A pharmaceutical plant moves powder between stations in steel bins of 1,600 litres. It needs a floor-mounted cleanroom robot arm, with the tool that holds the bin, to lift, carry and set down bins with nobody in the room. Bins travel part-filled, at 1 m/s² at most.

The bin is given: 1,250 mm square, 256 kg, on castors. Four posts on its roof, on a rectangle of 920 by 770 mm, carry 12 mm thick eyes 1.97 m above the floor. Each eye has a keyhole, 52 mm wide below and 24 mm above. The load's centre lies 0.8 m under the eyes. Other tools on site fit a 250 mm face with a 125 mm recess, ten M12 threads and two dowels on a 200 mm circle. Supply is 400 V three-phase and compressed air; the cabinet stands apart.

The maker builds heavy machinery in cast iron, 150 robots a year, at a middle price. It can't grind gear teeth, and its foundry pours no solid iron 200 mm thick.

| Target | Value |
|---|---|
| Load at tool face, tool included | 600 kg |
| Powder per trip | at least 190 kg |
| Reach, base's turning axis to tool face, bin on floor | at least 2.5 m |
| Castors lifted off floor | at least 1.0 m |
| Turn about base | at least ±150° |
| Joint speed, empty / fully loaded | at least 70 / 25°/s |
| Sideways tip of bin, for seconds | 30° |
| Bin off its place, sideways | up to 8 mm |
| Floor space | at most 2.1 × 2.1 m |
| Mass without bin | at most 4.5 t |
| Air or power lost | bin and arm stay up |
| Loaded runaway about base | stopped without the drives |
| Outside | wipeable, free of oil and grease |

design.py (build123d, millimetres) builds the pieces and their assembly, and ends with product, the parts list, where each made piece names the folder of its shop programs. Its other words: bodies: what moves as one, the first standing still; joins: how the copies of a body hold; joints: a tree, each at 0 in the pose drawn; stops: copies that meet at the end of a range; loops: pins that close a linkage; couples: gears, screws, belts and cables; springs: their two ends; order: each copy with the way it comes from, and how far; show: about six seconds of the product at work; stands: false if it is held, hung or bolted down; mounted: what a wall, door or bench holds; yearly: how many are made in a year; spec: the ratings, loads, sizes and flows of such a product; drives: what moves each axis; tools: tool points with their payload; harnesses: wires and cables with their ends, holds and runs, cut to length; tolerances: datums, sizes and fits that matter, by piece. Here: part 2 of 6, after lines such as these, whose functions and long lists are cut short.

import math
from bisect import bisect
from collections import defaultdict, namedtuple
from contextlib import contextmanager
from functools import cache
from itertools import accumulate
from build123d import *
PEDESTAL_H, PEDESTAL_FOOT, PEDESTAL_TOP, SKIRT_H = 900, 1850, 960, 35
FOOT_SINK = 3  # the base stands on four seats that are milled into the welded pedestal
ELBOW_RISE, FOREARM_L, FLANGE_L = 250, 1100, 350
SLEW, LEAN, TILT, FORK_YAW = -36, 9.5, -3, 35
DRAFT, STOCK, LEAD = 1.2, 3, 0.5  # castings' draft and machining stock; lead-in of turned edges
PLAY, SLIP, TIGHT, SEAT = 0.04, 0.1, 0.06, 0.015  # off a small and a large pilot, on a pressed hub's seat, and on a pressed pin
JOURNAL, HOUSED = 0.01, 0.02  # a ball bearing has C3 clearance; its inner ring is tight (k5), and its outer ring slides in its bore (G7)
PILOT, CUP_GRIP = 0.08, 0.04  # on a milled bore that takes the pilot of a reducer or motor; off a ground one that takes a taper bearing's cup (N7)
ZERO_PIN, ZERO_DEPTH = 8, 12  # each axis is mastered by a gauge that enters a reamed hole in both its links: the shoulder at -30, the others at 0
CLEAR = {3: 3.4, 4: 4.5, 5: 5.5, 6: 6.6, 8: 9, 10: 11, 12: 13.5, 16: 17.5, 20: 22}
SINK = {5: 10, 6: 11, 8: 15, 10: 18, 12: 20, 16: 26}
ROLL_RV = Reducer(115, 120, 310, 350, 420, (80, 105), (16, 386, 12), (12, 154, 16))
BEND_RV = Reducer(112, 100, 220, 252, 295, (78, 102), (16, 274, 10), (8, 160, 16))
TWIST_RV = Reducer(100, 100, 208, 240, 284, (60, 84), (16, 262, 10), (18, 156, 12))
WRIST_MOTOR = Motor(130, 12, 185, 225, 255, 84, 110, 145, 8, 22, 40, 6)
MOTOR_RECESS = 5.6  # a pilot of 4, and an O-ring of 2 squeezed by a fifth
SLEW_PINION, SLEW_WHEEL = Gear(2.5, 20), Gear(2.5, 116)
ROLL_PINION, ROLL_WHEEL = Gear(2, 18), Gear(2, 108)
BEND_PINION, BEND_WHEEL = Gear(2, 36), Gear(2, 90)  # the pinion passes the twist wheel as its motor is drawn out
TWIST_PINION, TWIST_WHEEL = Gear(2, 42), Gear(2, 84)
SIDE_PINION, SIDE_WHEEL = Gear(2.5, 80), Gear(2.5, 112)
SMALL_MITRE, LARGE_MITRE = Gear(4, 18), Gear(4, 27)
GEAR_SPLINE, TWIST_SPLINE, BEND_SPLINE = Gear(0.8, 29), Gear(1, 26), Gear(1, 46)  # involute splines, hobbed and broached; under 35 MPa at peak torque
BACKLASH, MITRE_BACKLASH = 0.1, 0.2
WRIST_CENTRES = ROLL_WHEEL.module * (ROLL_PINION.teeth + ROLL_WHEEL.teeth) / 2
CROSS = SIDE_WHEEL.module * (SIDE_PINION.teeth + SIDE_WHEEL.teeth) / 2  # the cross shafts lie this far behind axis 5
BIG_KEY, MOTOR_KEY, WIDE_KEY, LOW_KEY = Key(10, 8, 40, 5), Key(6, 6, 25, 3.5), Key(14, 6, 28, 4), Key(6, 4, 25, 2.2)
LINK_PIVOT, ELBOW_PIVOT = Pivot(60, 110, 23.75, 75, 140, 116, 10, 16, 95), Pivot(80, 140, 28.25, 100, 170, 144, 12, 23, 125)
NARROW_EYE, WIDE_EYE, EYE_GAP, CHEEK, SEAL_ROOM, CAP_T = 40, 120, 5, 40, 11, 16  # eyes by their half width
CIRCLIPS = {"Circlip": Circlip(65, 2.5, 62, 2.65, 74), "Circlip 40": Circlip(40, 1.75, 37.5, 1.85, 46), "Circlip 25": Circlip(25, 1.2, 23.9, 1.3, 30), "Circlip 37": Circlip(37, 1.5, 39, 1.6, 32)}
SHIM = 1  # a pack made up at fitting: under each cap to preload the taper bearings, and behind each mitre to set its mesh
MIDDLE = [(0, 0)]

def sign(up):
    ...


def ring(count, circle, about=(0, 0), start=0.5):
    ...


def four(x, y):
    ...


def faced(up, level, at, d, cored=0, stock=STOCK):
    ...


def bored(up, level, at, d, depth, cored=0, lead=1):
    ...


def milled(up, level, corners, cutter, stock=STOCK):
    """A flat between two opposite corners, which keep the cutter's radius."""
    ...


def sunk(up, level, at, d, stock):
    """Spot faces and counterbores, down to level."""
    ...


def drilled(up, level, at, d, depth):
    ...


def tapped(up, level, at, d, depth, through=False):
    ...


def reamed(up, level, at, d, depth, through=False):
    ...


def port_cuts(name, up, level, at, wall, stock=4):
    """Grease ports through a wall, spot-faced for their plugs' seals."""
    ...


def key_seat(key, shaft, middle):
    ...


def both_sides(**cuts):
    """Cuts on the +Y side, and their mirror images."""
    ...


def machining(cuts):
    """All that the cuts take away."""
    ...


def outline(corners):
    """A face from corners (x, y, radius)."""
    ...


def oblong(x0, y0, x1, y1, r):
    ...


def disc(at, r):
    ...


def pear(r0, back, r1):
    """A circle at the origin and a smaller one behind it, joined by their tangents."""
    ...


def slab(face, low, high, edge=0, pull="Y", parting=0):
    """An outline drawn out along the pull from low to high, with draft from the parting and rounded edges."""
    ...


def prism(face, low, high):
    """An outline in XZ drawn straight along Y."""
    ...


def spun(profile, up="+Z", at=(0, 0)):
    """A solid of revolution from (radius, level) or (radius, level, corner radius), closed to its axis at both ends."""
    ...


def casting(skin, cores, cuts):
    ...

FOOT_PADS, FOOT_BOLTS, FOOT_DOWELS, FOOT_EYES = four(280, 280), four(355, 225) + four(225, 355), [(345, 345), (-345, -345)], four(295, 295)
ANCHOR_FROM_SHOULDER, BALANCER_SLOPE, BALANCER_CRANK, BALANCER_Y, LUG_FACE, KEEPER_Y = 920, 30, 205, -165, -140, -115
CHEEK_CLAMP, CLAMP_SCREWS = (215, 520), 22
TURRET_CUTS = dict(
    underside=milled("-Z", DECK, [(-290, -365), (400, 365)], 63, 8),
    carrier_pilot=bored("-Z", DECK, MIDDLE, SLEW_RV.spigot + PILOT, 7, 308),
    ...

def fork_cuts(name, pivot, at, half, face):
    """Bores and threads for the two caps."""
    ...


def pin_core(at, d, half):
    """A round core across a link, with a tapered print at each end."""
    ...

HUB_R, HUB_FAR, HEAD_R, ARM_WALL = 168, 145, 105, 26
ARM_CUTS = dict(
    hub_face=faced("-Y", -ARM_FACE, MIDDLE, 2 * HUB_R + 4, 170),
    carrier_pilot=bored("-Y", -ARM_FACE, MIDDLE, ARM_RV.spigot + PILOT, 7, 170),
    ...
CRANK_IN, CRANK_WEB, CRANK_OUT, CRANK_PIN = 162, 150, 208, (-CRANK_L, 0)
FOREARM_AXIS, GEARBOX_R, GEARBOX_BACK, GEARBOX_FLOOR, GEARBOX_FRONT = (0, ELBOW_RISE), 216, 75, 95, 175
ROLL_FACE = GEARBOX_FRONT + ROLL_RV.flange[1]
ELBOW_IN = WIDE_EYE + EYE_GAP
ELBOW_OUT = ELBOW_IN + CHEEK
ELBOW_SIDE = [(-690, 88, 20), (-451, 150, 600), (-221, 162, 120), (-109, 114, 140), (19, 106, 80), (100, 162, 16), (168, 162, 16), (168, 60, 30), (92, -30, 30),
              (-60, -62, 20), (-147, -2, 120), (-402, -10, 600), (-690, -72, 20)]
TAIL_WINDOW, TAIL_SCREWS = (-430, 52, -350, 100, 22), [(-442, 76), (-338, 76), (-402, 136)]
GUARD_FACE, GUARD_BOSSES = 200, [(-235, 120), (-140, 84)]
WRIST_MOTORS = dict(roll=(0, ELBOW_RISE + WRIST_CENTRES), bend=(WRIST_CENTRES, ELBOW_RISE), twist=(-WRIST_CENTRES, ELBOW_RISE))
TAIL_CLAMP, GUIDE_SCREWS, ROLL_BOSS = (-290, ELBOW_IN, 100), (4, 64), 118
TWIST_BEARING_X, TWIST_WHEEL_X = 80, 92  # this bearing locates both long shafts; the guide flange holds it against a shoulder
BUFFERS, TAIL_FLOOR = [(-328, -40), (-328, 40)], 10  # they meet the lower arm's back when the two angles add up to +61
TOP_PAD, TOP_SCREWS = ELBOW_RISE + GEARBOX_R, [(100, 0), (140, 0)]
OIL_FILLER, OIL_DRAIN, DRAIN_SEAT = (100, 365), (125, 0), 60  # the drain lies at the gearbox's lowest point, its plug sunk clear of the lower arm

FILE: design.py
ELBOW_CUTS = dict(
    **fork_cuts("elbow", ELBOW_PIVOT, (0, 0), WIDE_EYE, 216),
    **fork_cuts("tail", LINK_PIVOT, CRANK_PIN, WIDE_EYE, 190),
    cover_threads=tapped("-Y", -ELBOW_OUT + 2, TAIL_SCREWS, 5, 12),
    guard_threads=tapped("+Y", GUARD_FACE, GUARD_BOSSES, 10, 20),
    clamp_holes=drilled("+Y", ELBOW_OUT - 2, [(TAIL_CLAMP[0], TAIL_CLAMP[2] + d) for d in (-CLAMP_SCREWS, CLAMP_SCREWS)], CLEAR[6], CHEEK - 2),
    reducer_seat=faced("+X", GEARBOX_FRONT, [FOREARM_AXIS], 2 * GEARBOX_R + 8, 340, 8),
    reducer_pilot=bored("+X", GEARBOX_FRONT, [FOREARM_AXIS], ROLL_RV.body + PILOT, 12, 340),
    reducer_threads=tapped("+X", GEARBOX_FRONT, ring(*ROLL_RV.case_bolts[:2], FOREARM_AXIS), 12, 24),
    motor_face=milled("-X", GEARBOX_BACK, [(-290, 176), (290, 520)], 63, 8),
    motor_pilots=bored("-X", GEARBOX_BACK, list(WRIST_MOTORS.values()), WRIST_MOTOR.pilot + PILOT, MOTOR_RECESS, 46),
    pinion_ways=bored("-X", GEARBOX_BACK + MOTOR_RECESS, [WRIST_MOTORS["bend"], WRIST_MOTORS["twist"]], 94, 42, 82),
    pinion_bearing_seat=bored("-X", GEARBOX_BACK + MOTOR_RECESS, [WRIST_MOTORS["roll"]], 55 + HOUSED, 39, 46),
    motor_threads=tapped("-X", GEARBOX_BACK, [p for at in WRIST_MOTORS.values() for p in ring(4, WRIST_MOTOR.circle, at)], 8, 15),
    grease_ports=tapped("-X", GEARBOX_BACK, [OIL_FILLER], 10, GEARBOX_FLOOR - GEARBOX_BACK, through=True),
    drain_seat=sunk("-Z", DRAIN_SEAT, [OIL_DRAIN], 24, 10),
    drain_grease_ports=tapped("-Z", DRAIN_SEAT, [OIL_DRAIN], 10, 20, through=True),
    bearing_seat=bored("-X", GEARBOX_BACK, [FOREARM_AXIS], 47 + HOUSED, TWIST_WHEEL_X - GEARBOX_BACK, lead=0.5),
    shaft_way=bored("-X", TWIST_WHEEL_X, [FOREARM_AXIS], 42, GEARBOX_FLOOR - TWIST_WHEEL_X + 1, lead=0),
    guide_threads=tapped("-X", GEARBOX_BACK, ring(*GUIDE_SCREWS, FOREARM_AXIS), 5, 10),
    zero_hole=reamed("+Y", GEARBOX_R, [(GEARBOX_FRONT - 20, ELBOW_RISE)], ZERO_PIN, ZERO_DEPTH),
    buffer_threads=tapped("-Z", TAIL_FLOOR, BUFFERS, 10, 18),
    top_pad=milled("+Z", TOP_PAD, [(0, -40), (250, 40)], 63, 8),
    top_threads=tapped("+Z", TOP_PAD, TOP_SCREWS, 8, 16),
)


def gearbox_drum():
    drum = spun([(GEARBOX_R, GEARBOX_BACK - 20), (GEARBOX_R, GEARBOX_FRONT + 20)], "+X", FOREARM_AXIS)
    return drum & slab(oblong(GEARBOX_BACK - 7, 0, GEARBOX_FRONT + 5.8, 500, 10), -230, 230)


@cache
def elbow_skin():
    with BuildPart() as skin:
        add(slab(outline(ELBOW_SIDE), 2 - ELBOW_OUT, ELBOW_OUT - 2, 10))
        add([slab(disc(at, r), -ELBOW_OUT - STOCK, ELBOW_OUT + STOCK, 8) for at, r in (((0, 0), 106), (CRANK_PIN, 94))])
        add(gearbox_drum())
        add(slab(oblong(-282, 36, -204, 146, 12), -ELBOW_OUT - 6, 0, 4))
        add([slab(disc(at, 22), 0, GUARD_FACE, 3) for at in GUARD_BOSSES])
        add(slab(oblong(GEARBOX_BACK + 4, TOP_PAD - 30, GEARBOX_FRONT - 8, TOP_PAD + 5, 6), -36, 36, 3))
    return skin.part


@cache
def elbow_cores():
    with BuildPart() as core:
        # a channel, open above and below but for a floor half way along
        add(slab(outline([(-800, -150, 20), (240, -150, 20), (240, 150, 20), (60, 150, 6), (60, 440, 20), (0, 440, 20), (-80, 215, 20), (-800, 215, 20)]), -ELBOW_IN, ELBOW_IN))
        add(slab(oblong(10, 190, 60, 310, 12), -170, 170))
        add(gearbox_drum(), mode=Mode.SUBTRACT)
        add(prism(oblong(-490, TAIL_FLOOR, -290, 38, 12), -ELBOW_OUT, ELBOW_OUT), mode=Mode.SUBTRACT)
        add([prism(face, -ELBOW_IN, ELBOW_IN) for face in (disc((0, 0), HEAD_R + 6), outline([(60, 10, 4), (60, 70, 4), (200, 36, 4), (200, 10, 4)]))])  # room for the lower arm
        add(slab(oblong(30, 140, GEARBOX_BACK - 4, 430, 8), -ELBOW_IN + 1, ELBOW_IN - 1) - gearbox_drum())
        add(spun([(171.5, GEARBOX_FLOOR, 3), (171.5, GEARBOX_FRONT + 20)], "+X", FOREARM_AXIS))
        with BuildSketch(Plane.YZ.offset(GEARBOX_FLOOR - 5)):  # the boss of the roll pinion's bearing
            with Locations((0, ELBOW_RISE + WRIST_CENTRES + 22)):
                SlotCenterToCenter(44, 70, rotation=90)
        extrude(amount=ROLL_BOSS - GEARBOX_FLOOR + 5, mode=Mode.SUBTRACT)
        add([spun([(r, 40), (r, ROLL_BOSS + 5)], "+X", at) for r, at in zip((23, 41, 41), WRIST_MOTORS.values())])
        add(slab(oblong(*TAIL_WINDOW), -ELBOW_OUT - 40, 2 - ELBOW_IN, parting=2 - ELBOW_IN))
        add([pin_core(at, pivot.sleeve - 8, ELBOW_OUT + STOCK) for at, pivot in (((0, 0), ELBOW_PIVOT), (CRANK_PIN, LINK_PIVOT))])
        add(slab(oblong(GEARBOX_FRONT - 2, 60, GEARBOX_FRONT + 70, 440, 10), -190, 190) - gearbox_drum())
    return [core.part]


def make_elbow_housing():
    return casting(elbow_skin(), elbow_cores(), ELBOW_CUTS)


# ---------------------------------------------------------------- forearm; along x, measured from the elbow
FORK_BACK = -375  # from the wrist's centre
FOREARM_END, TUBE_R, SKIRT_X = FOREARM_L + FORK_BACK, 131, 216
FOREARM_ROOM = [(181, SKIRT_X - 20), (181, ROLL_FACE - STOCK), (56, ROLL_FACE - STOCK), (56, 311), (160, 311, 6), (128, 358, 80), (109, 432, 150), (109, 665), (91, 685), (91, FOREARM_END + 20)]
PAD_X, PAD_FACE = 555, 152
PAD_SCREWS = [(PAD_X + x, z) for x, z in four(78, 30)]
WRIST_BOLTS = [(113 * math.sin(math.radians(a)), side * 113 * math.cos(math.radians(a))) for side in (1, -1) for a in (-27, -9, 9, 27)]
WRIST_PILOT = 190
FOREARM_CUTS = dict(
    carrier_face=faced("-X", ROLL_FACE, MIDDLE, 356, 112),
    carrier_pilot=bored("-X", ROLL_FACE, MIDDLE, ROLL_RV.spigot + PILOT, 7, 112),
    bolt_holes=drilled("-X", ROLL_FACE, ring(*ROLL_RV.out_bolts[:2]), CLEAR[16], 31),
    key_ways=drilled("-X", SKIRT_X, ring(*ROLL_RV.case_bolts[:2]), 13, 116),  # a hexagon key reaches the roll reducer's screws through the skirt
    wrist_face=faced("+X", FOREARM_END, MIDDLE, 2 * TUBE_R + 8, 182, 6),
    wrist_pilot=bored("+X", FOREARM_END, MIDDLE, WRIST_PILOT, 48, 182),
    wrist_threads=tapped("+X", FOREARM_END, WRIST_BOLTS, 16, 28),
    bolt_seats=sunk("+X", ROLL_FACE + 29, ring(*ROLL_RV.out_bolts[:2]), 32, 2),
    cover_seat=milled("-Y", -PAD_FACE, [(PAD_X - 174, -75), (PAD_X + 174, 75)], 63),
    cover_threads=tapped("-Y", -PAD_FACE, PAD_SCREWS, 6, 13),
    boss_threads=tapped("+Y", PAD_FACE + 44, [(PAD_X - 62, 0), (PAD_X - 18, 0)], 8, 14),
    **port_cuts("drain", "-Y", -132, [(404, 0)], 24, 15),
    zero_hole=reamed("+Y", 206, [(SKIRT_X + 24, 0)], ZERO_PIN, ZERO_DEPTH),
)


@cache
def forearm_skin():
    with BuildPart() as skin:
        add(spun([(206, SKIRT_X - 10), (206, 300, 60), (148, 372, 120), (TUBE_R, 440, 200), (TUBE_R, FOREARM_END + 10)], "+X"))
        add(slab(oblong(SKIRT_X, -240, FOREARM_END + 5.5, 240, 10), -220, 220), mode=Mode.INTERSECT)
        add(slab(oblong(PAD_X - 108, -58, PAD_X + 108, 58, 36), -PAD_FACE - STOCK, PAD_FACE, 8))
        add(slab(oblong(PAD_X - 84, -24, PAD_X + 4, 24, 20), 0, PAD_FACE + 44, 6))
    return skin.part


@cache
def forearm_cores():
    with BuildPart() as core:
        add(spun(FOREARM_ROOM, "+X"))
        for x0, x1, half in ((SKIRT_X - 60, SKIRT_X + 12, 195), (FOREARM_END - 4, FOREARM_END + 70, 110)):
            add(slab(oblong(x0, -half, x1, half, 8), -half, half) - forearm_skin())
        add(slab(oblong(PAD_X - 66, -32, PAD_X + 66, 32, 28), -PAD_FACE - 40, 0))
    return [core.part]


def make_forearm():
    return casting(forearm_skin(), forearm_cores(), FOREARM_CUTS)


# ---------------------------------------------------------------- wrist fork and covers; the wrist's centre at the origin, axis 5 along y
BEND_HALF, FORK_IN, NECK_R = 70, 75, 74
BEND_SIDE, TWIST_SIDE = 185, -103  # the floors of the two gear cases
CASE_R, CASE_TAIL_R, CASE_WALL, COVER_H, GASKET_T, GASKET_SET = 172, 128, 22, 46, 1, 0.8
CROSS_AXIS, FORK_FLANGE = (-CROSS, 0), 25
COVER_SCREWS = [(x + (r - CASE_WALL / 2) * math.cos(math.radians(a)), side * (r - CASE_WALL / 2) * math.sin(math.radians(a))) for side in (1, -1)
                for x, r, a in ((0, CASE_R, 20), (0, CASE_R, 60), (0, CASE_R, 100), (-CROSS / 2, (CASE_R + CASE_TAIL_R) / 2, 100), (-CROSS, CASE_TAIL_R, 100), (-CROSS, CASE_TAIL_R, 152))]
OUTLET_X, OUTLET_R = -200, 48  # where the tool's lead leaves the neck, and its bend
CHEEK_CLIP, CHEEK_CLIP_Z = (-291, -89), 116  # from there it crosses the thin cheek, behind the bend housing's sweep
BEND_SEAT = BEND_HALF + BEND_RV.flange[0]
FORK_CUTS = dict(
    bend_side=milled("+Y", BEND_SIDE, [(-440, -200), (200, 200)], 63),
    flange_room=bored("+Y", BEND_SIDE, MIDDLE, BEND_RV.rim + 3, BEND_SIDE - BEND_SEAT - STOCK, 290),
    reducer_seat=faced("+Y", BEND_SEAT, MIDDLE, BEND_RV.rim + 2, 244),
    reducer_pilot=bored("+Y", BEND_SEAT, MIDDLE, BEND_RV.body + PILOT, BEND_SEAT - FORK_IN + 1, 244),
    reducer_threads=tapped("+Y", BEND_SEAT, ring(*BEND_RV.case_bolts[:2]), 10, 20),
    long_cartridge_seat=bored("+Y", BEND_SIDE, [CROSS_AXIS], 162, 12, 108, lead=0),
    long_cartridge_bore=bored("+Y", BEND_SIDE - 12, [CROSS_AXIS], 116, 112, 108),
    long_cartridge_threads=tapped("+Y", BEND_SIDE - 12, ring(6, 134, CROSS_AXIS), 6, 14),
    twist_side=milled("-Y", TWIST_SIDE, [(-376, -200), (245, 200)], 63),
    trunnion_seat=bored("-Y", TWIST_SIDE, MIDDLE, 140 + HOUSED, 17, 116),
    trunnion_seal_seat=bored("-Y", TWIST_SIDE + 17, MIDDLE, 130, 9, 116, lead=0.5),
    short_cartridge_seat=bored("-Y", TWIST_SIDE, [CROSS_AXIS], 111, -TWIST_SIDE - BEND_HALF, 72),
    short_cartridge_bore=bored("-Y", -BEND_HALF, [CROSS_AXIS], 80, 28, 72),
    short_cartridge_threads=tapped("-Y", -BEND_HALF, ring(6, 94, CROSS_AXIS), 6, 12),
    bend_cover_threads=tapped("+Y", BEND_SIDE, COVER_SCREWS, 6, 14),
    twist_cover_threads=tapped("-Y", TWIST_SIDE, COVER_SCREWS, 6, 14),
    back_face=faced("-X", FORK_BACK, MIDDLE, 2 * TUBE_R + 8, 108, 6),
    input_bore=bored("-X", FORK_BACK, MIDDLE, 116, 98, 108),
    input_threads=tapped("-X", FORK_BACK, ring(6, 140), 8, 16),
    upper_bolt_seat=milled("+Z", NECK_R + 6, [(FORK_BACK + FORK_FLANGE, -74), (FORK_BACK + FORK_FLANGE + 20, 74)], 20, 54),
    lower_bolt_seat=milled("-Z", -NECK_R - 6, [(FORK_BACK + FORK_FLANGE, -74), (FORK_BACK + FORK_FLANGE + 20, 74)], 20, 54),
    bolt_holes=drilled("-X", FORK_BACK, WRIST_BOLTS, CLEAR[16], FORK_FLANGE + STOCK),
    outlet_seat=sunk("+Z", 62, [(OUTLET_X, 0)], 30, 13),
    outlet=drilled("+Z", 62, [(OUTLET_X, 0)], 18.1, 32),
    clip_seat=sunk("+Z", CHEEK_CLIP_Z, [CHEEK_CLIP], 20, 8),
    clip_thread=tapped("+Z", CHEEK_CLIP_Z, [CHEEK_CLIP], 5, 8),
    **port_cuts("upper", "+Z", NECK_R - 2, [(-CROSS - 10, 0)], 15),
    **port_cuts("lower", "-Z", 2 - NECK_R, [(-CROSS - 10, 0)], 15),
    zero_hole=reamed("+Z", CASE_R + 1, [(0, 110)], ZERO_PIN, ZERO_DEPTH),
)


@cache
def fork_skin():
    with BuildPart() as skin:
        add(spun([(TUBE_R, FORK_BACK - 10), (TUBE_R, FORK_BACK + FORK_FLANGE + STOCK)], "+X"))
        add(slab(oblong(FORK_BACK - 5.5, -160, 0, 160, 10), TWIST_SIDE + 2, 160), mode=Mode.INTERSECT)
        add(slab(pear(CASE_R + 3, CROSS, CASE_TAIL_R + 3), TWIST_SIDE - STOCK, BEND_SIDE + STOCK))
    return skin.part


@cache
def fork_cores():
    with BuildPart() as core:
        add(slab(oblong(FORK_BACK + FORK_FLANGE + 2, -220, 220, 220, 8), -FORK_IN, FORK_IN))
        add(prism(oblong(FORK_BACK - 60, -NECK_R, NECK_R - CROSS + 2, NECK_R, 46), -90, 90), mode=Mode.SUBTRACT)
        # the mitre gears' case, the ways into it, and the reducer's and the trunnion's bores
        add(spun([(34, TWIST_SIDE - 45), (36, TWIST_SIDE - STOCK), (36, -46), (60, -46, 4), (60, 64), (54, 70), (54, BEND_SIDE + STOCK), (52, BEND_SIDE + 45)], "+Y", CROSS_AXIS))
        add(spun([(54, FORK_BACK - 20), (54, -CROSS - 30)], "+X"))
        add(slab(oblong(FORK_BACK - 60, -75, FORK_BACK + 2, 75, 8), -75, 75) - fork_skin())
        add(spun([(58, TWIST_SIDE - 45), (61, -FORK_IN + 5), (122, FORK_IN - 5), (122, BEND_SEAT + STOCK), (145, BEND_SEAT + STOCK), (145, BEND_SIDE + STOCK), (143, BEND_SIDE + 45)], "+Y"))
    wells = [outline([(-100, 132 * side, 8), (-228, 108 * side, 8), (-163, 38 * side, 8)]) for side in (1, -1)] + [SlotArc(CenterArc(CROSS_AXIS, 94, 104, 152), 24).face()]
    return [*core.part.solids(), *(slab(well, FORK_IN + 25, BEND_SIDE + 45, parting=FORK_IN + 25) for well in wells)]


def make_wrist_fork():
    return casting(fork_skin(), fork_cores(), FORK_CUTS)


COVER_GRIP = 28
COVER_CUTS = dict(
    joint_face=milled("-Z", 0, [(-440, -200), (200, 200)], 63),
    screw_seats=sunk("+Z", COVER_GRIP, COVER_SCREWS, 12, COVER_H - COVER_GRIP),
    screw_holes=drilled("+Z", COVER_GRIP, COVER_SCREWS, CLEAR[6], COVER_GRIP),
    grease_ports=tapped("+Z", COVER_H, [(-CROSS / 2, -70), (-CROSS / 2, 70)], 10, 7, through=True),  # an inlet and an outlet, as on every gear case
)


@cache
def cover_skin():
    return slab(pear(CASE_R, CROSS, CASE_TAIL_R), -STOCK, COVER_H, 26, "Z", -STOCK)


@cache
def cover_cores():
    return [slab(pear(CASE_R - CASE_WALL, CROSS, CASE_TAIL_R - CASE_WALL), -40, COVER_H - 7, 12, "Z", -STOCK)]


def make_wrist_cover():
    return casting(cover_skin(), cover_cores(), COVER_CUTS)


# ---------------------------------------------------------------- bend housing; axis 6 along x
DRUM_R, DRUM_BACK, DRUM_FRONT = 143, 183, 242
CARTRIDGE_SCREWS, TWIST_CARTRIDGE_SCREWS, MITRE_WALL = ring(6, 94), four(22, 41), 72  # MITRE_WALL: the seat of the last mitre's cartridge
DRUM_SIDE = [(DRUM_BACK, 0, 40), (DRUM_BACK + 42, -162, 6), (DRUM_FRONT + 5.8, -162, 6), (DRUM_FRONT + 5.8, 162, 6), (DRUM_BACK + 42, 162, 6)]  # its back clears the cheeks at full bend
BEND_PORTS = [(20, 0), (125, 0)]  # into the mitres' case and the twist reducer's
TWIST_FACE = DRUM_FRONT + TWIST_RV.flange[1]
TORQUE_SEAT, TORQUE_X, TORQUE_SCREWS = DRUM_R - 3, 208, (-11, 11)  # a flat on the drum takes the swivel's torque arm
BEND_CUTS = dict(
    carrier_face=faced("+Y", BEND_HALF, MIDDLE, 226, 92),
    carrier_pilot=bored("+Y", BEND_HALF, MIDDLE, BEND_RV.spigot + PILOT, 7, 92),
    carrier_threads=tapped("+Y", BEND_HALF, ring(*BEND_RV.out_bolts[:2]), 16, 29),
    trunnion_face=faced("-Y", -BEND_HALF, MIDDLE, 136, 72),
    trunnion_bore=bored("-Y", -BEND_HALF, MIDDLE, 80, 28, 72),
    trunnion_threads=tapped("-Y", -BEND_HALF, CARTRIDGE_SCREWS, 6, 12),
    torque_seat=milled("-Y", -TORQUE_SEAT, [(DRUM_BACK - 10, -42), (DRUM_FRONT - 8, 42)], 20),
    torque_threads=tapped("-Y", -TORQUE_SEAT, [(TORQUE_X, z) for z in TORQUE_SCREWS], 6, 14),
    reducer_seat=faced("+X", DRUM_FRONT, MIDDLE, 2 * DRUM_R + 8, 232, 6),
    reducer_pilot=bored("+X", DRUM_FRONT, MIDDLE, TWIST_RV.body + PILOT, TWIST_RV.length - TWIST_RV.flange[1] + 1, 232),
    reducer_threads=tapped("+X", DRUM_FRONT, ring(*TWIST_RV.case_bolts[:2]), 10, 18),
    cartridge_seat=faced("+X", MITRE_WALL, MIDDLE, 110, 72),
    cartridge_bore=bored("+X", MITRE_WALL, MIDDLE, 80, 28, 72, lead=0),
    cartridge_threads=tapped("+X", MITRE_WALL, TWIST_CARTRIDGE_SCREWS, 6, 12),
    **port_cuts("upper", "+Z", 92, BEND_PORTS, 31, 10),
    **port_cuts("lower", "-Z", -92, BEND_PORTS, 31, 10),
    bend_zero_hole=reamed("+Z", 102, [(0, 30)], ZERO_PIN, ZERO_DEPTH),
    twist_zero_hole=reamed("+Z", DRUM_R, [(DRUM_FRONT - 8, 0)], ZERO_PIN, ZERO_DEPTH),
)


@cache
def bend_skin():
    with BuildPart() as skin:
        add(spun([(DRUM_R, DRUM_BACK - 10), (DRUM_R, DRUM_FRONT + 10)], "+X"))
        add(slab(outline(DRUM_SIDE), -155, 155), mode=Mode.INTERSECT)
        add(slab(outline([(-10, -96, 16), (226, -92, 16), (226, 92, 16), (-10, 96, 16)]), 2 - BEND_HALF, BEND_HALF - 2, 12))
        add(slab(disc((0, 0), 102), 2 - BEND_HALF + 1, BEND_HALF + STOCK, 6))
        add(slab(disc((0, 0), 64), -BEND_HALF - STOCK, 0))
        add(spun([(86, 140), (104, 190), (138, 218), (138, 228)], "+X") & prism(oblong(120, -150, 240, 150, 5), 2 - BEND_HALF, BEND_HALF - 2))  # the wall behind the twist reducer's bore
    return skin.part


@cache
def bend_cores():
    with BuildPart() as core:
        add(prism(outline([(-62, -62, 55), (46, -62, 12), (46, 62, 12), (-62, 62, 55)]), -45, 45))
        add(prism(oblong(MITRE_WALL + STOCK, -70, 230, 70, 12), -48, 48))
        add(spun([(34, -BEND_HALF - 45), (36, -BEND_HALF - STOCK), (36, 0), (45, 30), (46, BEND_HALF + STOCK), (44, BEND_HALF + 45)], "+Y"))
        add(spun([(36, 20), (36, MITRE_WALL + STOCK), (56, MITRE_WALL + STOCK), (56, 216), (80, 216), (116, 224), (116, DRUM_FRONT + 20)], "+X"))
        add(slab(oblong(DRUM_FRONT - 2, -130, DRUM_FRONT + 65, 130, 8), -130, 130) - bend_skin())
    return [core.part]


def make_bend_housing():
    return casting(bend_skin(), bend_cores(), BEND_CUTS)


# ---------------------------------------------------------------- turned pieces
# From start along z: outside and inside are steps (diameter, where it ends); grooves, outside, and reliefs, inside, are (diameter, from, to); cone: a point on the last step.
Turned = namedtuple("Turned", "start outside inside grooves lead reliefs cone", defaults=((), (), LEAD, (), 0))
Keyway = namedtuple("Keyway", "key bore start end")
Teeth = namedtuple("Teeth", "gear start end")
Mitre = namedtuple("Mitre", "gear front back")  # measured from the cones' apex
SMALL_HEAD, LARGE_HEAD = Mitre(SMALL_MITRE, 25, 44), Mitre(LARGE_MITRE, 40.5, 62)


def stepped(start, steps, out, lead=LEAD):
    """Points (radius, z) along a row of steps, with a lead-in on each edge that stands proud; out is -1 for a bore."""
    points, z = [], start
    for k, (d, end) in enumerate(steps):
        r = d / 2
        before, after = (d and (not 0 <= n < len(steps) or (d - steps[n][0]) * out > 2 * lead) for n in (k - 1, k + 1))
        points += [(r - out * lead, z), (r, z + lead)] if before else [(r, z)]
        points += [(r, end - lead), (r - out * lead, end)] if after else [(r, end)]
        z = end
    return points


def mitre_blank(head):
    r, lift = head.gear.module * head.gear.teeth / 2, head.gear.module * math.sqrt(0.5)
    return [(head.front * (r + lift) / (r - lift), head.front), (r + lift, r - lift), (2 * r - head.back, head.back)]


def profiles(size, head=None):
    outside = mitre_blank(head) + [(size.outside[0][0] / 2, head.back)] + stepped(head.back, size.outside, 1)[2:] if head else stepped(size.start, size.outside, 1, size.lead)
    if size.cone:
        d, end = size.outside[-1]
        outside[-2:] = [(d / 2, end - size.cone), (d / 2 - size.cone, end)]
    return outside, stepped(size.start, size.inside or [(0, size.outside[-1][1])], -1, size.lead)


def half_tooth(module, teeth, backlash, r):
    """Half the angle that an involute tooth of 20 degrees takes at radius r."""
    pitch_r, angle = module * teeth / 2, math.radians(20)
    there = math.acos(min(1, pitch_r * math.cos(angle) / r))
    return (math.pi * module / 2 - backlash) / (2 * pitch_r) + math.tan(angle) - angle - math.tan(there) + there


def spur_gaps(teeth):
    m, count = teeth.gear
    r, step = m * count / 2, 2 * math.pi / count
    radii = [r - 1.25 * m, max(r - m, r * math.cos(math.radians(20))), r, r + m]
    edges, flanks = [], []
    for k in range(count):
        flanks += [[Vector(q, 0, teeth.start).rotate(Axis.Z, math.degrees(k * step + side * half_tooth(m, count, BACKLASH, q))) for q in radii] for side in (-1, 1)]
    for k, flank in enumerate(flanks):
        level = 0 if k % 2 else 3
        edges += [Edge.make_line(*flank[:2]), Edge.make_three_point_arc(*flank[1:]), Edge.make_line(flank[level], flanks[(k + 1) % len(flanks)][level])]
    return Solid.extrude(Face(Wire.make_circle(r + 2 * m, Plane.XY.offset(teeth.start)), [Wire(edges)]), (0, 0, teeth.end - teeth.start))


def mitre_gap(gear):
    """One side of the tooth space on +x, from its root outward, as points on the back cone."""
    m, r, c = gear.module, gear.module * gear.teeth / 2, math.sqrt(0.5)
    points = []
    for high in (-1.2, -0.6, -0.1, 0.45, 1.15):
        q = r / c + high * m
        turn = math.pi * c / gear.teeth - half_tooth(m, gear.teeth / c, MITRE_BACKLASH, q)
        lift = (q * math.cos(turn) - r / c) * c
        points.append(Vector(r + lift, q * math.sin(turn), r - lift))
    return points


def keyway_top(way):
    return way.bore / 2 + way.key.h - way.key.sunk + 0.2


def tip(gear):
    return gear.module * (gear.teeth + 2)


def spline_bore(gear):
    return gear.module * (gear.teeth - 1)


def spline_outline(gear):
    """The broach's section for a splined hub."""
    m, count = gear
    flank = [(r, half_tooth(m, count, BACKLASH - PLAY, r)) for r in (spline_bore(gear) / 2 - 0.1, m * (count + 0.5) / 2, tip(gear) / 2 + 0.1)]
    corners = [(r, 2 * math.pi * k / count + side * turn) for k in range(count) for side in (-1, 1) for r, turn in flank[::-side]]
    return [(r * math.cos(turn), r * math.sin(turn)) for r, turn in corners]


def turned(size, cuts=None, teeth=None, keyway=None, head=None, spline=None):
    outside, inside = profiles(size, head)
    with BuildPart() as piece:
        with BuildSketch(Plane.XZ):
            Polygon(*outside, *inside[::-1], align=None)
            for d, start, end in size.grooves:
                with Locations((d / 2, start)):
                    Rectangle(50, end - start, align=Align.MIN, mode=Mode.SUBTRACT)
            for d, start, end in size.reliefs:
                with Locations((0, start)):
                    Rectangle(d / 2, end - start, align=Align.MIN, mode=Mode.SUBTRACT)
        revolve(axis=Axis.Z)
        if spline:
            with BuildSketch(Plane.XY.offset(spline.start)):
                Polygon(*spline_outline(spline.gear), align=None)
            extrude(amount=spline.end - spline.start, mode=Mode.SUBTRACT)
        if keyway:
            with Locations((0, 0, keyway.start)):
                Box(keyway_top(keyway), keyway.key.w + PLAY, keyway.end - keyway.start, align=(Align.MIN, Align.CENTER, Align.MIN), mode=Mode.SUBTRACT)
        if cuts:
            add(machining(cuts), mode=Mode.SUBTRACT)
        if teeth:
            add(spur_gaps(teeth), mode=Mode.SUBTRACT)
        if head:
            side = mitre_gap(head.gear)
            gap = Solid.make_loft([Wire.make_polygon([p * k for p in side + [Vector(p.X, -p.Y, p.Z) for p in side[::-1]]]) for k in (0.55, 1.1)], ruled=True)
            with PolarLocations(0, head.gear.teeth, 180 / head.gear.teeth):
                add(gap, mode=Mode.SUBTRACT)
    return piece.part


def cap_size(pivot):
    return Turned(SHIM - SEAL_ROOM - EYE_GAP - CHEEK, [(pivot.sleeve - SLIP, 0), (pivot.cap, CAP_T)], [(pivot.pin, 0), (0, CAP_T)])


def cap_cuts(pivot):
    pair = [(0, -pivot.offset), (0, pivot.offset)]
    return dict(rim_seats=sunk("+Z", 8, ring(6, pivot.circle), SINK[8], CAP_T - 8), pin_seats=sunk("+Z", 8, pair, SINK[pivot.screw], CAP_T - 8),
                rim_holes=drilled("+Z", 8, ring(6, pivot.circle), CLEAR[8], 8), pin_holes=drilled("+Z", 8, pair, CLEAR[pivot.screw], 8))


def pin_size(pivot, eye):
    return Turned(-eye - EYE_GAP - CHEEK, [(pivot.pin - PLAY, eye + EYE_GAP + CHEEK)], lead=2)


def pin_cuts(pivot, eye):
    return {name: tapped(up, sign(up) * (eye + EYE_GAP + CHEEK), cap_cuts(pivot)["pin_holes"].at, pivot.screw, 25) for name, up in (("far_threads", "+Z"), ("near_threads", "-Z"))}


def make_link_cap():
    return turned(cap_size(LINK_PIVOT), cap_cuts(LINK_PIVOT))


def make_elbow_cap():
    return turned(cap_size(ELBOW_PIVOT), cap_cuts(ELBOW_PIVOT))


def make_crank_pin():
    return turned(pin_size(LINK_PIVOT, NARROW_EYE), pin_cuts(LINK_PIVOT, NARROW_EYE))


def make_tail_pin():
    return turned(pin_size(LINK_PIVOT, WIDE_EYE), pin_cuts(LINK_PIVOT, WIDE_EYE))


def make_elbow_pin():
    return turned(pin_size(ELBOW_PIVOT, WIDE_EYE), pin_cuts(ELBOW_PIVOT, WIDE_EYE))


def clip_groove(name, ring_face, side):
    """The groove for a circlip that lies against a bearing's ring, on that side of it."""
    clip = CIRCLIPS[name]
    return (clip.groove, *sorted((ring_face, ring_face + side * clip.width)))


def sunk_screws(at, d, seat, top, bottom=0):
    return dict(screw_seats=sunk("+Z", seat, at, SINK[d], top - seat), screw_holes=drilled("+Z", seat, at, CLEAR[d], seat - bottom))


# The drive train. Pinions are measured from their motor's face, and their bores are ground to slide on its shaft; their keyways are slotted into a relief.
# The slew and roll pinions run in a bearing of their own. Axes 1 to 3 hold semi-fluid reducer grease; the gears and reducers of axes 4 to 6 dip in synthetic gear oil, ISO VG 150.
# All teeth are case-hardened. Those of the fast pairs (7 m/s with the load, 18 for moments without) are then barrel-polished, since the shop grinds no flanks
HUB_JOURNAL = dict(size=Turned(-8, [(60 - SLIP, 0), (134, 20), (120 + JOURNAL, 48)], [(30, 48)]), cuts=sunk_screws(ARM_CUTS["journal_threads"].at, 10, 33, 48))

CABLE_TUBE = dict(size=Turned(-238, [(100 - SLIP, 0), (144, 6)], [(90, 6)], lead=2), cuts=dict(screw_holes=drilled("+Z", 6, TURRET_CUTS["tube_threads"].at, CLEAR[6], 6)))
TUBE_LINER = Turned(-242, [(90 - 2 * SLIP, 6), (144, 12)], [(80, 12)], lead=2)  # the trunk turns in this
LINER_CUTS = dict(screw_holes=CABLE_TUBE["cuts"]["screw_holes"]._replace(level=12))
SLEW_WHEEL_SCREWS, ROLL_WHEEL_SCREWS = ring(8, 146), ring(8, 106)
SLEW_BEARING_Z = 41  # the bearing passes the teeth with 2.5 to spare, and goes in and out with the motor
SLEW_PINION_FORM = dict(size=Turned(5, [(66, SLEW_BEARING_Z), (60 + JOURNAL, 55), (tip(SLEW_PINION), 109)], [(35 + PLAY, 55), (11, 97), (18, 109)], [(42, 59, 79)], reliefs=[(43, 51, 55)]),
                        teeth=Teeth(SLEW_PINION, 79, 109), keyway=Keyway(BIG_KEY, 35, 5, 51))
SLEW_WHEEL_FORM = dict(size=Turned(0, [(295, 28)], [(120, 16), (240, 28)]), cuts=dict(screw_holes=drilled("+Z", 16, SLEW_WHEEL_SCREWS, CLEAR[8], 16)), teeth=Teeth(SLEW_WHEEL, 0, 28))
WRIST_KEYWAY, KEYWAY_RELIEF = Keyway(MOTOR_KEY, 22, 5, 35), [(28.5, 35, 40)]
ROLL_PINION_FORM = dict(size=Turned(5, [(35 + JOURNAL, 43), (40, 88.5)], [(22 + PLAY, 40), (6.6, 82), (11, 88.5)], [(30, 50, 67)], reliefs=KEYWAY_RELIEF),
                        teeth=Teeth(ROLL_PINION, 67, 88.5), keyway=WRIST_KEYWAY)
ROLL_WHEEL_FORM = dict(size=Turned(0, [(220, 18)], [(84, 10), (180, 18)]), cuts=dict(screw_holes=drilled("+Z", 10, ROLL_WHEEL_SCREWS, CLEAR[6], 10)), teeth=Teeth(ROLL_WHEEL, 0, 18))
BEND_PINION_FORM = dict(size=Turned(5, [(35, 46), (76, 66)], [(22 + PLAY, 40), (6.6, 57), (12, 66)], reliefs=KEYWAY_RELIEF), teeth=Teeth(BEND_PINION, 46, 66), keyway=WRIST_KEYWAY)
TWIST_PINION_FORM = dict(size=Turned(5, [(35, 24), (88, 44), (35, 47)], [(22 + PLAY, 40), (6.6, 47)], reliefs=KEYWAY_RELIEF), teeth=Teeth(TWIST_PINION, 24, 44), keyway=WRIST_KEYWAY)
# The bend wheel carries its shaft's rear bearing in a seat of its own, behind the press fit, between a circlip and the shaft's end
BEND_WHEEL_X, BEND_BEARING_X, BEND_SHAFT_X = 122, 127, 134
BEND_WHEEL_FORM = dict(size=Turned(0, [(184, 18), (66, 48)], [(37 + HOUSED, BEND_SHAFT_X - BEND_WHEEL_X), (45, 48)], reliefs=[(53, 12, 17), clip_groove("Circlip 37", BEND_BEARING_X - BEND_WHEEL_X, -1)]),
                       teeth=Teeth(BEND_WHEEL, 0, 18), keyway=Keyway(WIDE_KEY, 45, 17, 48))
# The twist wheel is pressed home against the inner ring of the bearing that locates the hollow bend shaft
TWIST_WHEEL_FORM = dict(size=Turned(0, [(32, 8), (172, 26), (28.5, 35)], [(25 - 2 * SEAT, 35)]), teeth=Teeth(TWIST_WHEEL, 8, 26), keyway=Keyway(LOW_KEY, 25, 0, 35))
SIDE_PINION_FORM, SIDE_WHEEL_FORM = (
    dict(size=Turned(0, [(33, 5), (tip(gear), 25)], [(spline_bore(GEAR_SPLINE), 25)]), cuts=dict(lightening=drilled("+Z", 25, lightening, 24, 20)), teeth=Teeth(gear, 5, 25), spline=Teeth(GEAR_SPLINE, 0, 25))
    for gear, lightening in ((SIDE_PINION, ring(6, 112)), (SIDE_WHEEL, ring(12, 180))))
# The two long shafts are measured from the elbow. Their front ends slide into the wrist's mitres with 3 to spare: first the bend shaft's nose and spline, then the twist shaft's.
# A lip seal round the bend mitre and an O-ring behind its spline keep the oil out of the forearm; inside, both shafts lead only from one oil bath to the other
BEND_SHAFT_D, BEND_SHAFT_LAND, SPLINE_SEAL_GROOVE, MITRE_CLIP, LAST_CLIP = 49, (260, 290), (45.9, 664, 666.7), 147, 115
BEND_SHAFT = dict(size=Turned(BEND_SHAFT_X, [(45 + TIGHT, 171), (50, BEND_SHAFT_LAND[1]), (BEND_SHAFT_D, 678), (tip(BEND_SPLINE), 716), (43, 726)], [(32, 726)], [SPLINE_SEAL_GROOVE, (43, 671, 684)]),
                  cuts=dict(key_seat=key_seat(WIDE_KEY, 45, 154)), teeth=Teeth(BEND_SPLINE, 684, 716))
TWIST_SHAFT = dict(size=Turned(TWIST_BEARING_X - 3.5, [(25 + JOURNAL, BEND_SHAFT_X), (tip(TWIST_SPLINE), 773), (23, 779)], [(16, 779)], [clip_groove("Circlip 25", TWIST_BEARING_X, -1), (23, 737, 749)]),
                   cuts=dict(key_seat=key_seat(LOW_KEY, 25, 108.5)), teeth=Teeth(TWIST_SPLINE, 749, 773))
BEND_MITRE = dict(size=Turned(LARGE_HEAD.front, [(72, 64 - SHIM), (65 + JOURNAL, 202)], [(66, 48), (52 + HOUSED, 115), (spline_bore(BEND_SPLINE), 185), (BEND_SHAFT_D + SLIP, 202)],
                              [clip_groove("Circlip", MITRE_CLIP, 1)]), head=LARGE_HEAD, spline=Teeth(BEND_SPLINE, 115, 185))
TWIST_MITRE = dict(size=Turned(SMALL_HEAD.front, [(44, 50 - SHIM), (40 + JOURNAL, 120)], [(29, 85), (spline_bore(TWIST_SPLINE), 120)], [clip_groove("Circlip 40", LAST_CLIP, 1)]),
                   head=SMALL_HEAD, spline=Teeth(TWIST_SPLINE, 85, 120))
MITRE_SHIMS = {25: 32, 40: 44, 65: 72}  # bore: outside
MITRE_SPACER = Turned(57, [(44, 108)], [(40.2, 108)])


def mitre_shaft(head, shoulder, floor):
    return dict(size=Turned(head.front, [(40, shoulder - SHIM), (25 + JOURNAL, floor), (tip(GEAR_SPLINE), floor + 24.5)], grooves=[(21, floor, floor + 10)]), head=head,
                cuts=dict(end_thread=tapped("+Z", floor + 24.5, MIDDLE, 8, 18)), teeth=Teeth(GEAR_SPLINE, floor + 10, floor + 24.5))


LONG_MITRE_SHAFT, SHORT_MITRE_SHAFT = mitre_shaft(LARGE_HEAD, 66, BEND_SIDE), mitre_shaft(SMALL_HEAD, 48, -TWIST_SIDE)
GEAR_WASHER = Turned(0, [(38, 4)], [(CLEAR[8], 4)])
# A mitre's thrust goes through the bearing next to it into its cartridge's shoulder; the far bearing's outer ring floats by SLIP
LONG_CARTRIDGE = dict(size=Turned(-107, [(116 - SLIP, 0), (152, 12)], [(47 + HOUSED, -95), (42, -SLIP), (47 + HOUSED, 12)]), cuts=sunk_screws(ring(6, 134), 6, 6, 12))
SHORT_CARTRIDGE = dict(size=Turned(-22, [(80 - PLAY, 0), (110 + JOURNAL, 33)], [(47 + HOUSED, -10), (42, 21 - SLIP), (47 + HOUSED, 33)]), cuts=sunk_screws(CARTRIDGE_SCREWS, 6, 25, 33))
TWIST_CARTRIDGE = dict(size=Turned(-22, [(80 - PLAY, 0), (108, 43)], [(62 + HOUSED, -10), (57, 31 - SLIP), (62 + HOUSED, 43)]), cuts=dict(
    **sunk_screws(TWIST_CARTRIDGE_SCREWS, 6, 25, 43), flat=milled("+Z", -0.5, [(43, -55), (70, 55)], 20, 43.5)))  # the flat passes the bend reducer's screws
INPUT_SEAL_SEAT = 18
INPUT_CARTRIDGE = dict(size=Turned(-71, [(116 - SLIP, 0), (WRIST_PILOT - SLIP, 12), (116, 29)], [(90 + HOUSED, -58), (83, -1 - SLIP), (90 + HOUSED, INPUT_SEAL_SEAT), (100, 29)]),
                       cuts=dict(screw_holes=drilled("+Z", 12, ring(6, 140), CLEAR[8], 12)))
# Tool flange: 250 h8, recess 125 H7 x 8, ten M12 and two dowels on 200.
FLANGE_D, FLANGE_RECESS, FLANGE_T = 250, 125, FLANGE_L - TWIST_FACE
FLANGE_DOWELS, FLANGE_DOWEL_DEPTH, FLANGE_POSITION = ring(2, 200, start=0), 13, 0.04
FLANGE_BOLTS = [p for p in ring(12, 200, start=0) if abs(p[1]) > 1]
TOOL_FLANGE = dict(size=Turned(0, [(FLANGE_D, FLANGE_T)], [(TWIST_RV.spigot, FLANGE_T - 8), (FLANGE_RECESS, FLANGE_T)]),
                   cuts=dict(**sunk_screws(ring(*TWIST_RV.out_bolts[:2]), 12, 11.5, FLANGE_T), tool_threads=tapped("+Z", FLANGE_T, FLANGE_BOLTS, 12, FLANGE_T, through=True),
                             dowel_holes=reamed("+Z", FLANGE_T, FLANGE_DOWELS, 12, FLANGE_DOWEL_DEPTH), zero_hole=reamed("+Y", FLANGE_D / 2, [(0, FLANGE_T / 2)], ZERO_PIN, ZERO_DEPTH)))
# The guide tube stands still inside the twist shaft. It reaches back between the motors, so that the tool's lead takes up the roll over 1080
GUIDE_START, GUIDE_END = -230, FOREARM_L + OUTLET_X - OUTLET_R - 16
OUTLET_D, OUTLET_WALL, OUTLET_LAP, OUTLET_TOP = 18, 1.5, 14, 76
GUIDE_END_ROOM = 0.15  # between the flange's spigot and the bearing's outer ring, so that the flange always seats on the housing
GUIDE_NOSE, GUIDE_NOSE_ANGLE = 0.3, 15  # the tube's lead-in for its O-ring, ISO 3601-2, with its edges polished round
GUIDE_FLANGE = dict(size=Turned(GEARBOX_BACK - TWIST_BEARING_X + GUIDE_END_ROOM, [(47 - PLAY, 0), (76, 5), (22, 45)], [(41, 0), (14.1, 45)]), cuts=dict(screw_holes=drilled("+Z", 5, ring(*GUIDE_SCREWS), CLEAR[5], 5)))
# This bush on the outlet bend carries the guide tube's front end, and its O-ring keeps the mitres' oil out
GUIDE_BUSH = Turned(-28, [(24, 10)], [(14.1, 0), (OUTLET_D + 0.1, 10)], reliefs=[(16.6, -22, -20)])


def spacer_size(cartridge):
    """Between a cartridge's inner rings, so that the gear's screw doesn't clamp through the balls."""
    (_, start), (_, end), _ = cartridge["size"].inside
    return Turned(start, [(32, end + SLIP)], [(25.2, end + SLIP)])


def make_long_spacer():
    return turned(spacer_size(LONG_CARTRIDGE))


def make_short_spacer():
    return turned(spacer_size(SHORT_CARTRIDGE))


def make_hub_journal():
    return turned(**HUB_JOURNAL)


def make_cable_tube():
    return turned(**CABLE_TUBE)


def make_tube_liner():
    return turned(TUBE_LINER, LINER_CUTS)


def make_slew_pinion():
    return turned(**SLEW_PINION_FORM)


def make_slew_wheel():
    return turned(**SLEW_WHEEL_FORM)


def make_roll_pinion():
    return turned(**ROLL_PINION_FORM)


def make_roll_wheel():
    return turned(**ROLL_WHEEL_FORM)


def make_bend_pinion():
    return turned(**BEND_PINION_FORM)


def make_twist_pinion():
    return turned(**TWIST_PINION_FORM)


def make_bend_wheel():
    return turned(**BEND_WHEEL_FORM)


def make_twist_wheel():
    return turned(**TWIST_WHEEL_FORM)


def make_side_pinion():
    return turned(**SIDE_PINION_FORM)


def make_side_wheel():
    return turned(**SIDE_WHEEL_FORM)


def make_bend_shaft():
    return turned(**BEND_SHAFT)


def make_twist_shaft():
    return turned(**TWIST_SHAFT)


def make_bend_mitre():
    return turned(**BEND_MITRE)


def make_twist_mitre():
    return turned(**TWIST_MITRE)


def make_mitre_spacer():
    return turned(MITRE_SPACER)


def make_long_mitre_shaft():
    return turned(**LONG_MITRE_SHAFT)


def make_short_mitre_shaft():
    return turned(**SHORT_MITRE_SHAFT)


def make_gear_washer():
    return turned(GEAR_WASHER)


def make_long_cartridge():
    return turned(**LONG_CARTRIDGE)


def make_short_cartridge():
    return turned(**SHORT_CARTRIDGE)


def make_twist_cartridge():
    return turned(**TWIST_CARTRIDGE)


def make_input_cartridge():
    return turned(**INPUT_CARTRIDGE)


def make_tool_flange():
    return turned(**TOOL_FLANGE)


def make_guide_flange():
    return turned(**GUIDE_FLANGE)


def make_guide_bush():
    return turned(GUIDE_BUSH)


def make_outlet_bend():
    with BuildPart() as bend:
        with BuildLine(Plane.XZ):
            FilletPolyline((-OUTLET_R - OUTLET_LAP, 0), (0, 0), (0, OUTLET_TOP), radius=OUTLET_R)
        with BuildSketch(Plane.YZ.offset(-OUTLET_R - OUTLET_LAP)):
            Circle(OUTLET_D / 2)
            Circle(OUTLET_D / 2 - OUTLET_WALL, mode=Mode.SUBTRACT)
        sweep()
    return bend.part


# ---------------------------------------------------------------- spring balancer, along z from its rear eye, drawbar in
EYE_R, EYE_L, EYE_T, CAN_D, CAN_BORE, DRAWBAR_D = 32, 55, 36, 127, 115, 36
SHORTEST = ANCHOR_FROM_SHOULDER - BALANCER_CRANK
PISTON_FACE, SPRING_SEAT = 126, 626
CAN_START, CAN_END, SPIGOT_L = 61, 652, 26
CAN_SCREWS = (CAN_START + SPIGOT_L / 2, CAN_END - SPIGOT_L / 2)
Coil = namedtuple("Coil", "wire outer coils free")
OUTER_COIL, INNER_COIL = Coil(17, 112, 17, 563), Coil(11, 70, 27, 563)  # shot-peened, ends ground, wound on opposite hands; together 5.4 kN upright and 16 kN, or 3100 N m, at full lean


def radial(kind, level, stations, *sizes):
    return {f"{side}_screw_holes": kind(up, sign(up) * level, [(0, z) for z in stations], *sizes) for side, up in (("top", "+X"), ("far", "+Y"), ("bottom", "-X"), ("near", "-Y"))}


# Through the two grease ports, M10 jack screws push the piston forward and take the springs' load off the pins.
BALANCER_REAR = dict(size=Turned(EYE_L, [(CAN_D, CAN_START), (CAN_BORE - 0.4, CAN_START + SPIGOT_L)], [(CLEAR[16], 79), (SINK[16], CAN_START + SPIGOT_L)]),
                     cuts=dict(**radial(tapped, CAN_BORE / 2, CAN_SCREWS[:1], 10, 17), grease_ports=tapped("-Z", EYE_L, [(30, -30), (-30, 30)], 10, CAN_START + SPIGOT_L - EYE_L, through=True)))
BALANCER_FRONT = dict(size=Turned(SPRING_SEAT, [(CAN_BORE - 0.4, CAN_END), (CAN_D, CAN_END + 5)], [(42, CAN_END - 2), (46, CAN_END + 5)]), cuts=radial(tapped, CAN_BORE / 2, CAN_SCREWS[1:], 10, 17))
GUIDE_GROOVE = (CAN_BORE - 3, PISTON_FACE - 13.7, PISTON_FACE - 4)  # for a guide band of 1.5 x 9.5 that is wrapped into it
BALANCER_PISTON = Turned(PISTON_FACE - 18, [(CAN_BORE - 1, PISTON_FACE)], [(SINK[16], PISTON_FACE - 14), (CLEAR[16], PISTON_FACE)], [GUIDE_GROOVE])
# The drawbar's thick end guides the inner spring; held by its flats, it takes the eye on a stud that is preloaded to 70 kN.
THICK_END = PISTON_FACE + 320  # shorter than the springs when solid, so that it stays clear of the front end while the shoulder's buffers yield
DRAWBAR = dict(size=Turned(PISTON_FACE, [(46, THICK_END), (DRAWBAR_D - 2 * PLAY, SHORTEST - EYE_L)], lead=1.5),
               cuts=dict(piston_thread=tapped("-Z", PISTON_FACE, MIDDLE, 16, 29), eye_thread=tapped("+Z", SHORTEST - EYE_L, MIDDLE, 16, 29),
                         **both_sides(flat=milled("+Y", 20.5, [(-26, THICK_END - 50), (26, THICK_END - 20)], 20, 2.5))))
# The pins slide in from behind their lugs, and a set screw keeps each; with the piston jacked they are drawn by the thread in their heads.
BALANCER_PIN = dict(size=Turned(-55, [(37, -49.5), (30 - SEAT, 0), (30 - 2 * PLAY, 43.2)]), cuts=dict(end_thread=tapped("+Z", 43.2, MIDDLE, 8, 18), draw_thread=tapped("-Z", -55, MIDDLE, 16, 20)))
EYE_SPACER = Turned(0, [(44, 6.8)], [(30.2, 6.8)])
EYE_CUTS = dict(bush_bore=bored("+Z", EYE_T, MIDDLE, 36, EYE_T + 0.5, lead=0.5), shank_thread=tapped("-X", -EYE_L, [(0, EYE_T / 2)], 16, 25))


def make_balancer_rear_end():
    return turned(**BALANCER_REAR)


def make_balancer_front_end():
    return turned(**BALANCER_FRONT)


def make_balancer_piston():
    return turned(BALANCER_PISTON)


def make_drawbar():
    return turned(**DRAWBAR)


def make_balancer_pin():
    return turned(**BALANCER_PIN)


def make_eye_spacer():
    return turned(EYE_SPACER)


def eye_outline():
    return outline([(-EYE_L, -24, 3), (EYE_R, -EYE_R - 4, 30), (EYE_R, EYE_R + 4, 30), (-EYE_L, 24, 3)])


def make_balancer_eye():
    with BuildPart() as eye:
        extrude(eye_outline(), EYE_T, dir=(0, 0, 1))
        add(machining(EYE_CUTS), mode=Mode.SUBTRACT)
    return eye.part


def balancer_length(lean):
    return math.sqrt(ANCHOR_FROM_SHOULDER ** 2 + BALANCER_CRANK ** 2 - 2 * ANCHOR_FROM_SHOULDER * BALANCER_CRANK * math.cos(math.radians(lean)))


DRAWN_OUT = balancer_length(LEAN) - SHORTEST
SPRING_L = SPRING_SEAT - PISTON_FACE - DRAWN_OUT


def make_outer_spring():
    return sleeve(OUTER_COIL.outer - 2 * OUTER_COIL.wire, OUTER_COIL.outer, SPRING_L)


def make_inner_spring():
    return sleeve(INNER_COIL.outer - 2 * INNER_COIL.wire, INNER_COIL.outer, SPRING_L)


# ---------------------------------------------------------------- sawn and sheet pieces
Tube = namedtuple("Tube", "w h wall start end")  # round if h is 0
Sheet = namedtuple("Sheet", "t corners holes bends cuts", defaults=((), (), None))  # holes: (x, y, d) or (x, y, w, h); bends: (x, angle), radius 1.5 t
BEND_K, EDGE_BREAK = 0.43, 0.3


def sawn(tube, cuts=None):
    with BuildPart() as piece:
        with BuildSketch(Plane.XY.offset(tube.start)):
            if tube.h:
                RectangleRounded(tube.w, tube.h, 2 * tube.wall)
                RectangleRounded(tube.w - 2 * tube.wall, tube.h - 2 * tube.wall, tube.wall, mode=Mode.SUBTRACT)
            else:
                Circle(tube.w / 2)
                Circle(tube.w / 2 - tube.wall, mode=Mode.SUBTRACT)
        extrude(amount=tube.end - tube.start)
        if cuts:
            add(machining(cuts), mode=Mode.SUBTRACT)
    return piece.part


def flat_pattern(sheet):
    with BuildSketch() as flat:
        if not isinstance(sheet.corners, list):
            add(sheet.corners)
        else:
            Polygon(*[c[:2] for c in sheet.corners], align=None)
            for c in sheet.corners:
                if len(c) > 2:
                    fillet(flat.vertices().sort_by_distance((*c[:2], 0))[0], c[2])
        for x, y, *size in sheet.holes:
            with Locations((x, y)):
                if len(size) > 1:
                    RectangleRounded(*size, 3, mode=Mode.SUBTRACT)
                else:
                    Circle(size[0] / 2, mode=Mode.SUBTRACT)
    return flat.face()


def allowance(t, angle):
    return math.radians(abs(angle)) * (1.5 + BEND_K) * t


def unfolded(t, legs, angles):
    """Bend lines and flat length of a strip whose legs are measured on its underside, from corner to corner."""
    x, bends = 0, []
    for leg, angle in zip(legs, angles):
        back = (1.5 + (angle > 0)) * t * math.tan(math.radians(abs(angle) / 2))
        bends.append((x + leg - back + allowance(t, angle) / 2, angle))
        x += leg - 2 * back + allowance(t, angle)
    return bends, x + legs[-1]


def folded(sheet):
    """The flat pattern, thickened, and folded at each bend line."""
    flat, t, place, start = flat_pattern(sheet), sheet.t, Location(), -3000
    with BuildPart() as piece:
        for x, angle in [*sheet.bends, (3000, 0)]:
            end = x - allowance(t, angle) / 2
            leg = Solid.extrude((flat & Face.make_rect(end - start, 6000, Plane(((start + end) / 2, 0, 0)))).face(), (0, 0, t))
            add(place * leg)
            if angle:
                hinge = Vector(end, 0, 2.5 * t if angle > 0 else -1.5 * t)
                add(place * Solid.revolve(leg.faces().sort_by(Axis.X)[-1], abs(angle), Axis(hinge, (0, -angle, 0))))
                place, start = place * Pos(hinge) * Rot(0, -angle, 0) * Pos(-hinge) * Pos(-allowance(t, angle), 0, 0), end + allowance(t, angle)
        if sheet.cuts:
            add(machining(sheet.cuts), mode=Mode.SUBTRACT)
    return piece.part


def brushed(sheet):
    """A sheet in reach of the hand and too large to tumble: its outline is broken on both faces."""
    with BuildPart() as piece:
        add(folded(sheet))
        skin = piece.faces().filter_by(lambda face: all(abs(edge.length - sheet.t) > 0.001 for edge in face.edges()))
        rims = [edge for face in skin for edge in face.outer_wire().edges()]
        chamfer([edge for edge in rims if rims.count(edge) == 1], EDGE_BREAK)
    return piece.part


def plate(x0, y0, x1, y1, r=0):
    return [(x, y, r) if r else (x, y) for x, y in ((x0, y0), (x1, y0), (x1, y1), (x0, y1))]


def holes(places, d):
    return [(*p, d) for p in places]


# The pedestal's welded frame
FLOOR_T, TOP_T, RIB_T, CLAD_T = 20, 40, 12, 2
FLOOR_HALF, TOP_HALF, PANEL_HALF, LIP_EDGE = PEDESTAL_FOOT / 2 - CLAD_T, PEDESTAL_TOP / 2 - CLAD_T, 410, 420
ANCHORS, FOOT_SEAT = four(780, 420) + four(420, 780), TOP_T - FOOT_SINK
SKIRT_SCREWS, LIP_SCREWS, LIP_SCREW_LINE = (-860, -470, -350, 0, 350, 470, 860), (-428, -350, 0, 350, 428), 454
COLUMN = Tube(610, 0, 12, FLOOR_T, PEDESTAL_H - TOP_T)
FLOOR_PLATE = Sheet(FLOOR_T, plate(-FLOOR_HALF, -FLOOR_HALF, FLOOR_HALF, FLOOR_HALF, 20), [(0, 0, 520), *holes(ANCHORS, CLEAR[20])], (),
                    {f"skirt_threads_{k + 1}": tapped(up, sign(up) * FLOOR_HALF, [(s, FLOOR_T / 2) for s in SKIRT_SCREWS], 6, 13) for k, up in enumerate(("+X", "+Y", "-X", "-Y"))})
TOP_PLATE = Sheet(TOP_T, plate(-470, -470, 470, 470, 10), [(0, 0, 580)], (), dict(
    **{f"seat_{k + 1}": milled("+Z", FOOT_SEAT, [(x - 114, y - 114), (x + 114, y + 114)], 20, FOOT_SINK) for k, (x, y) in enumerate(FOOT_PADS)},
    foot_threads=tapped("+Z", FOOT_SEAT, FOOT_BOLTS, 20, FOOT_SEAT, through=True), dowel_holes=reamed("+Z", FOOT_SEAT, FOOT_DOWELS, 16, FOOT_SEAT, through=True),
    lip_threads=tapped("+Z", TOP_T, [p for s in LIP_SCREWS for e in (-LIP_SCREW_LINE, LIP_SCREW_LINE) for p in ((s, e), (e, s))], 6, 13)))
PEDESTAL_RIB = Sheet(RIB_T, [(COLUMN.w / 2 + 20, FLOOR_T), (860, FLOOR_T), (860, 60), (450, COLUMN.end), (COLUMN.w / 2 + 20, COLUMN.end), (COLUMN.w / 2, COLUMN.end - 20), (COLUMN.w / 2, FLOOR_T + 20)])
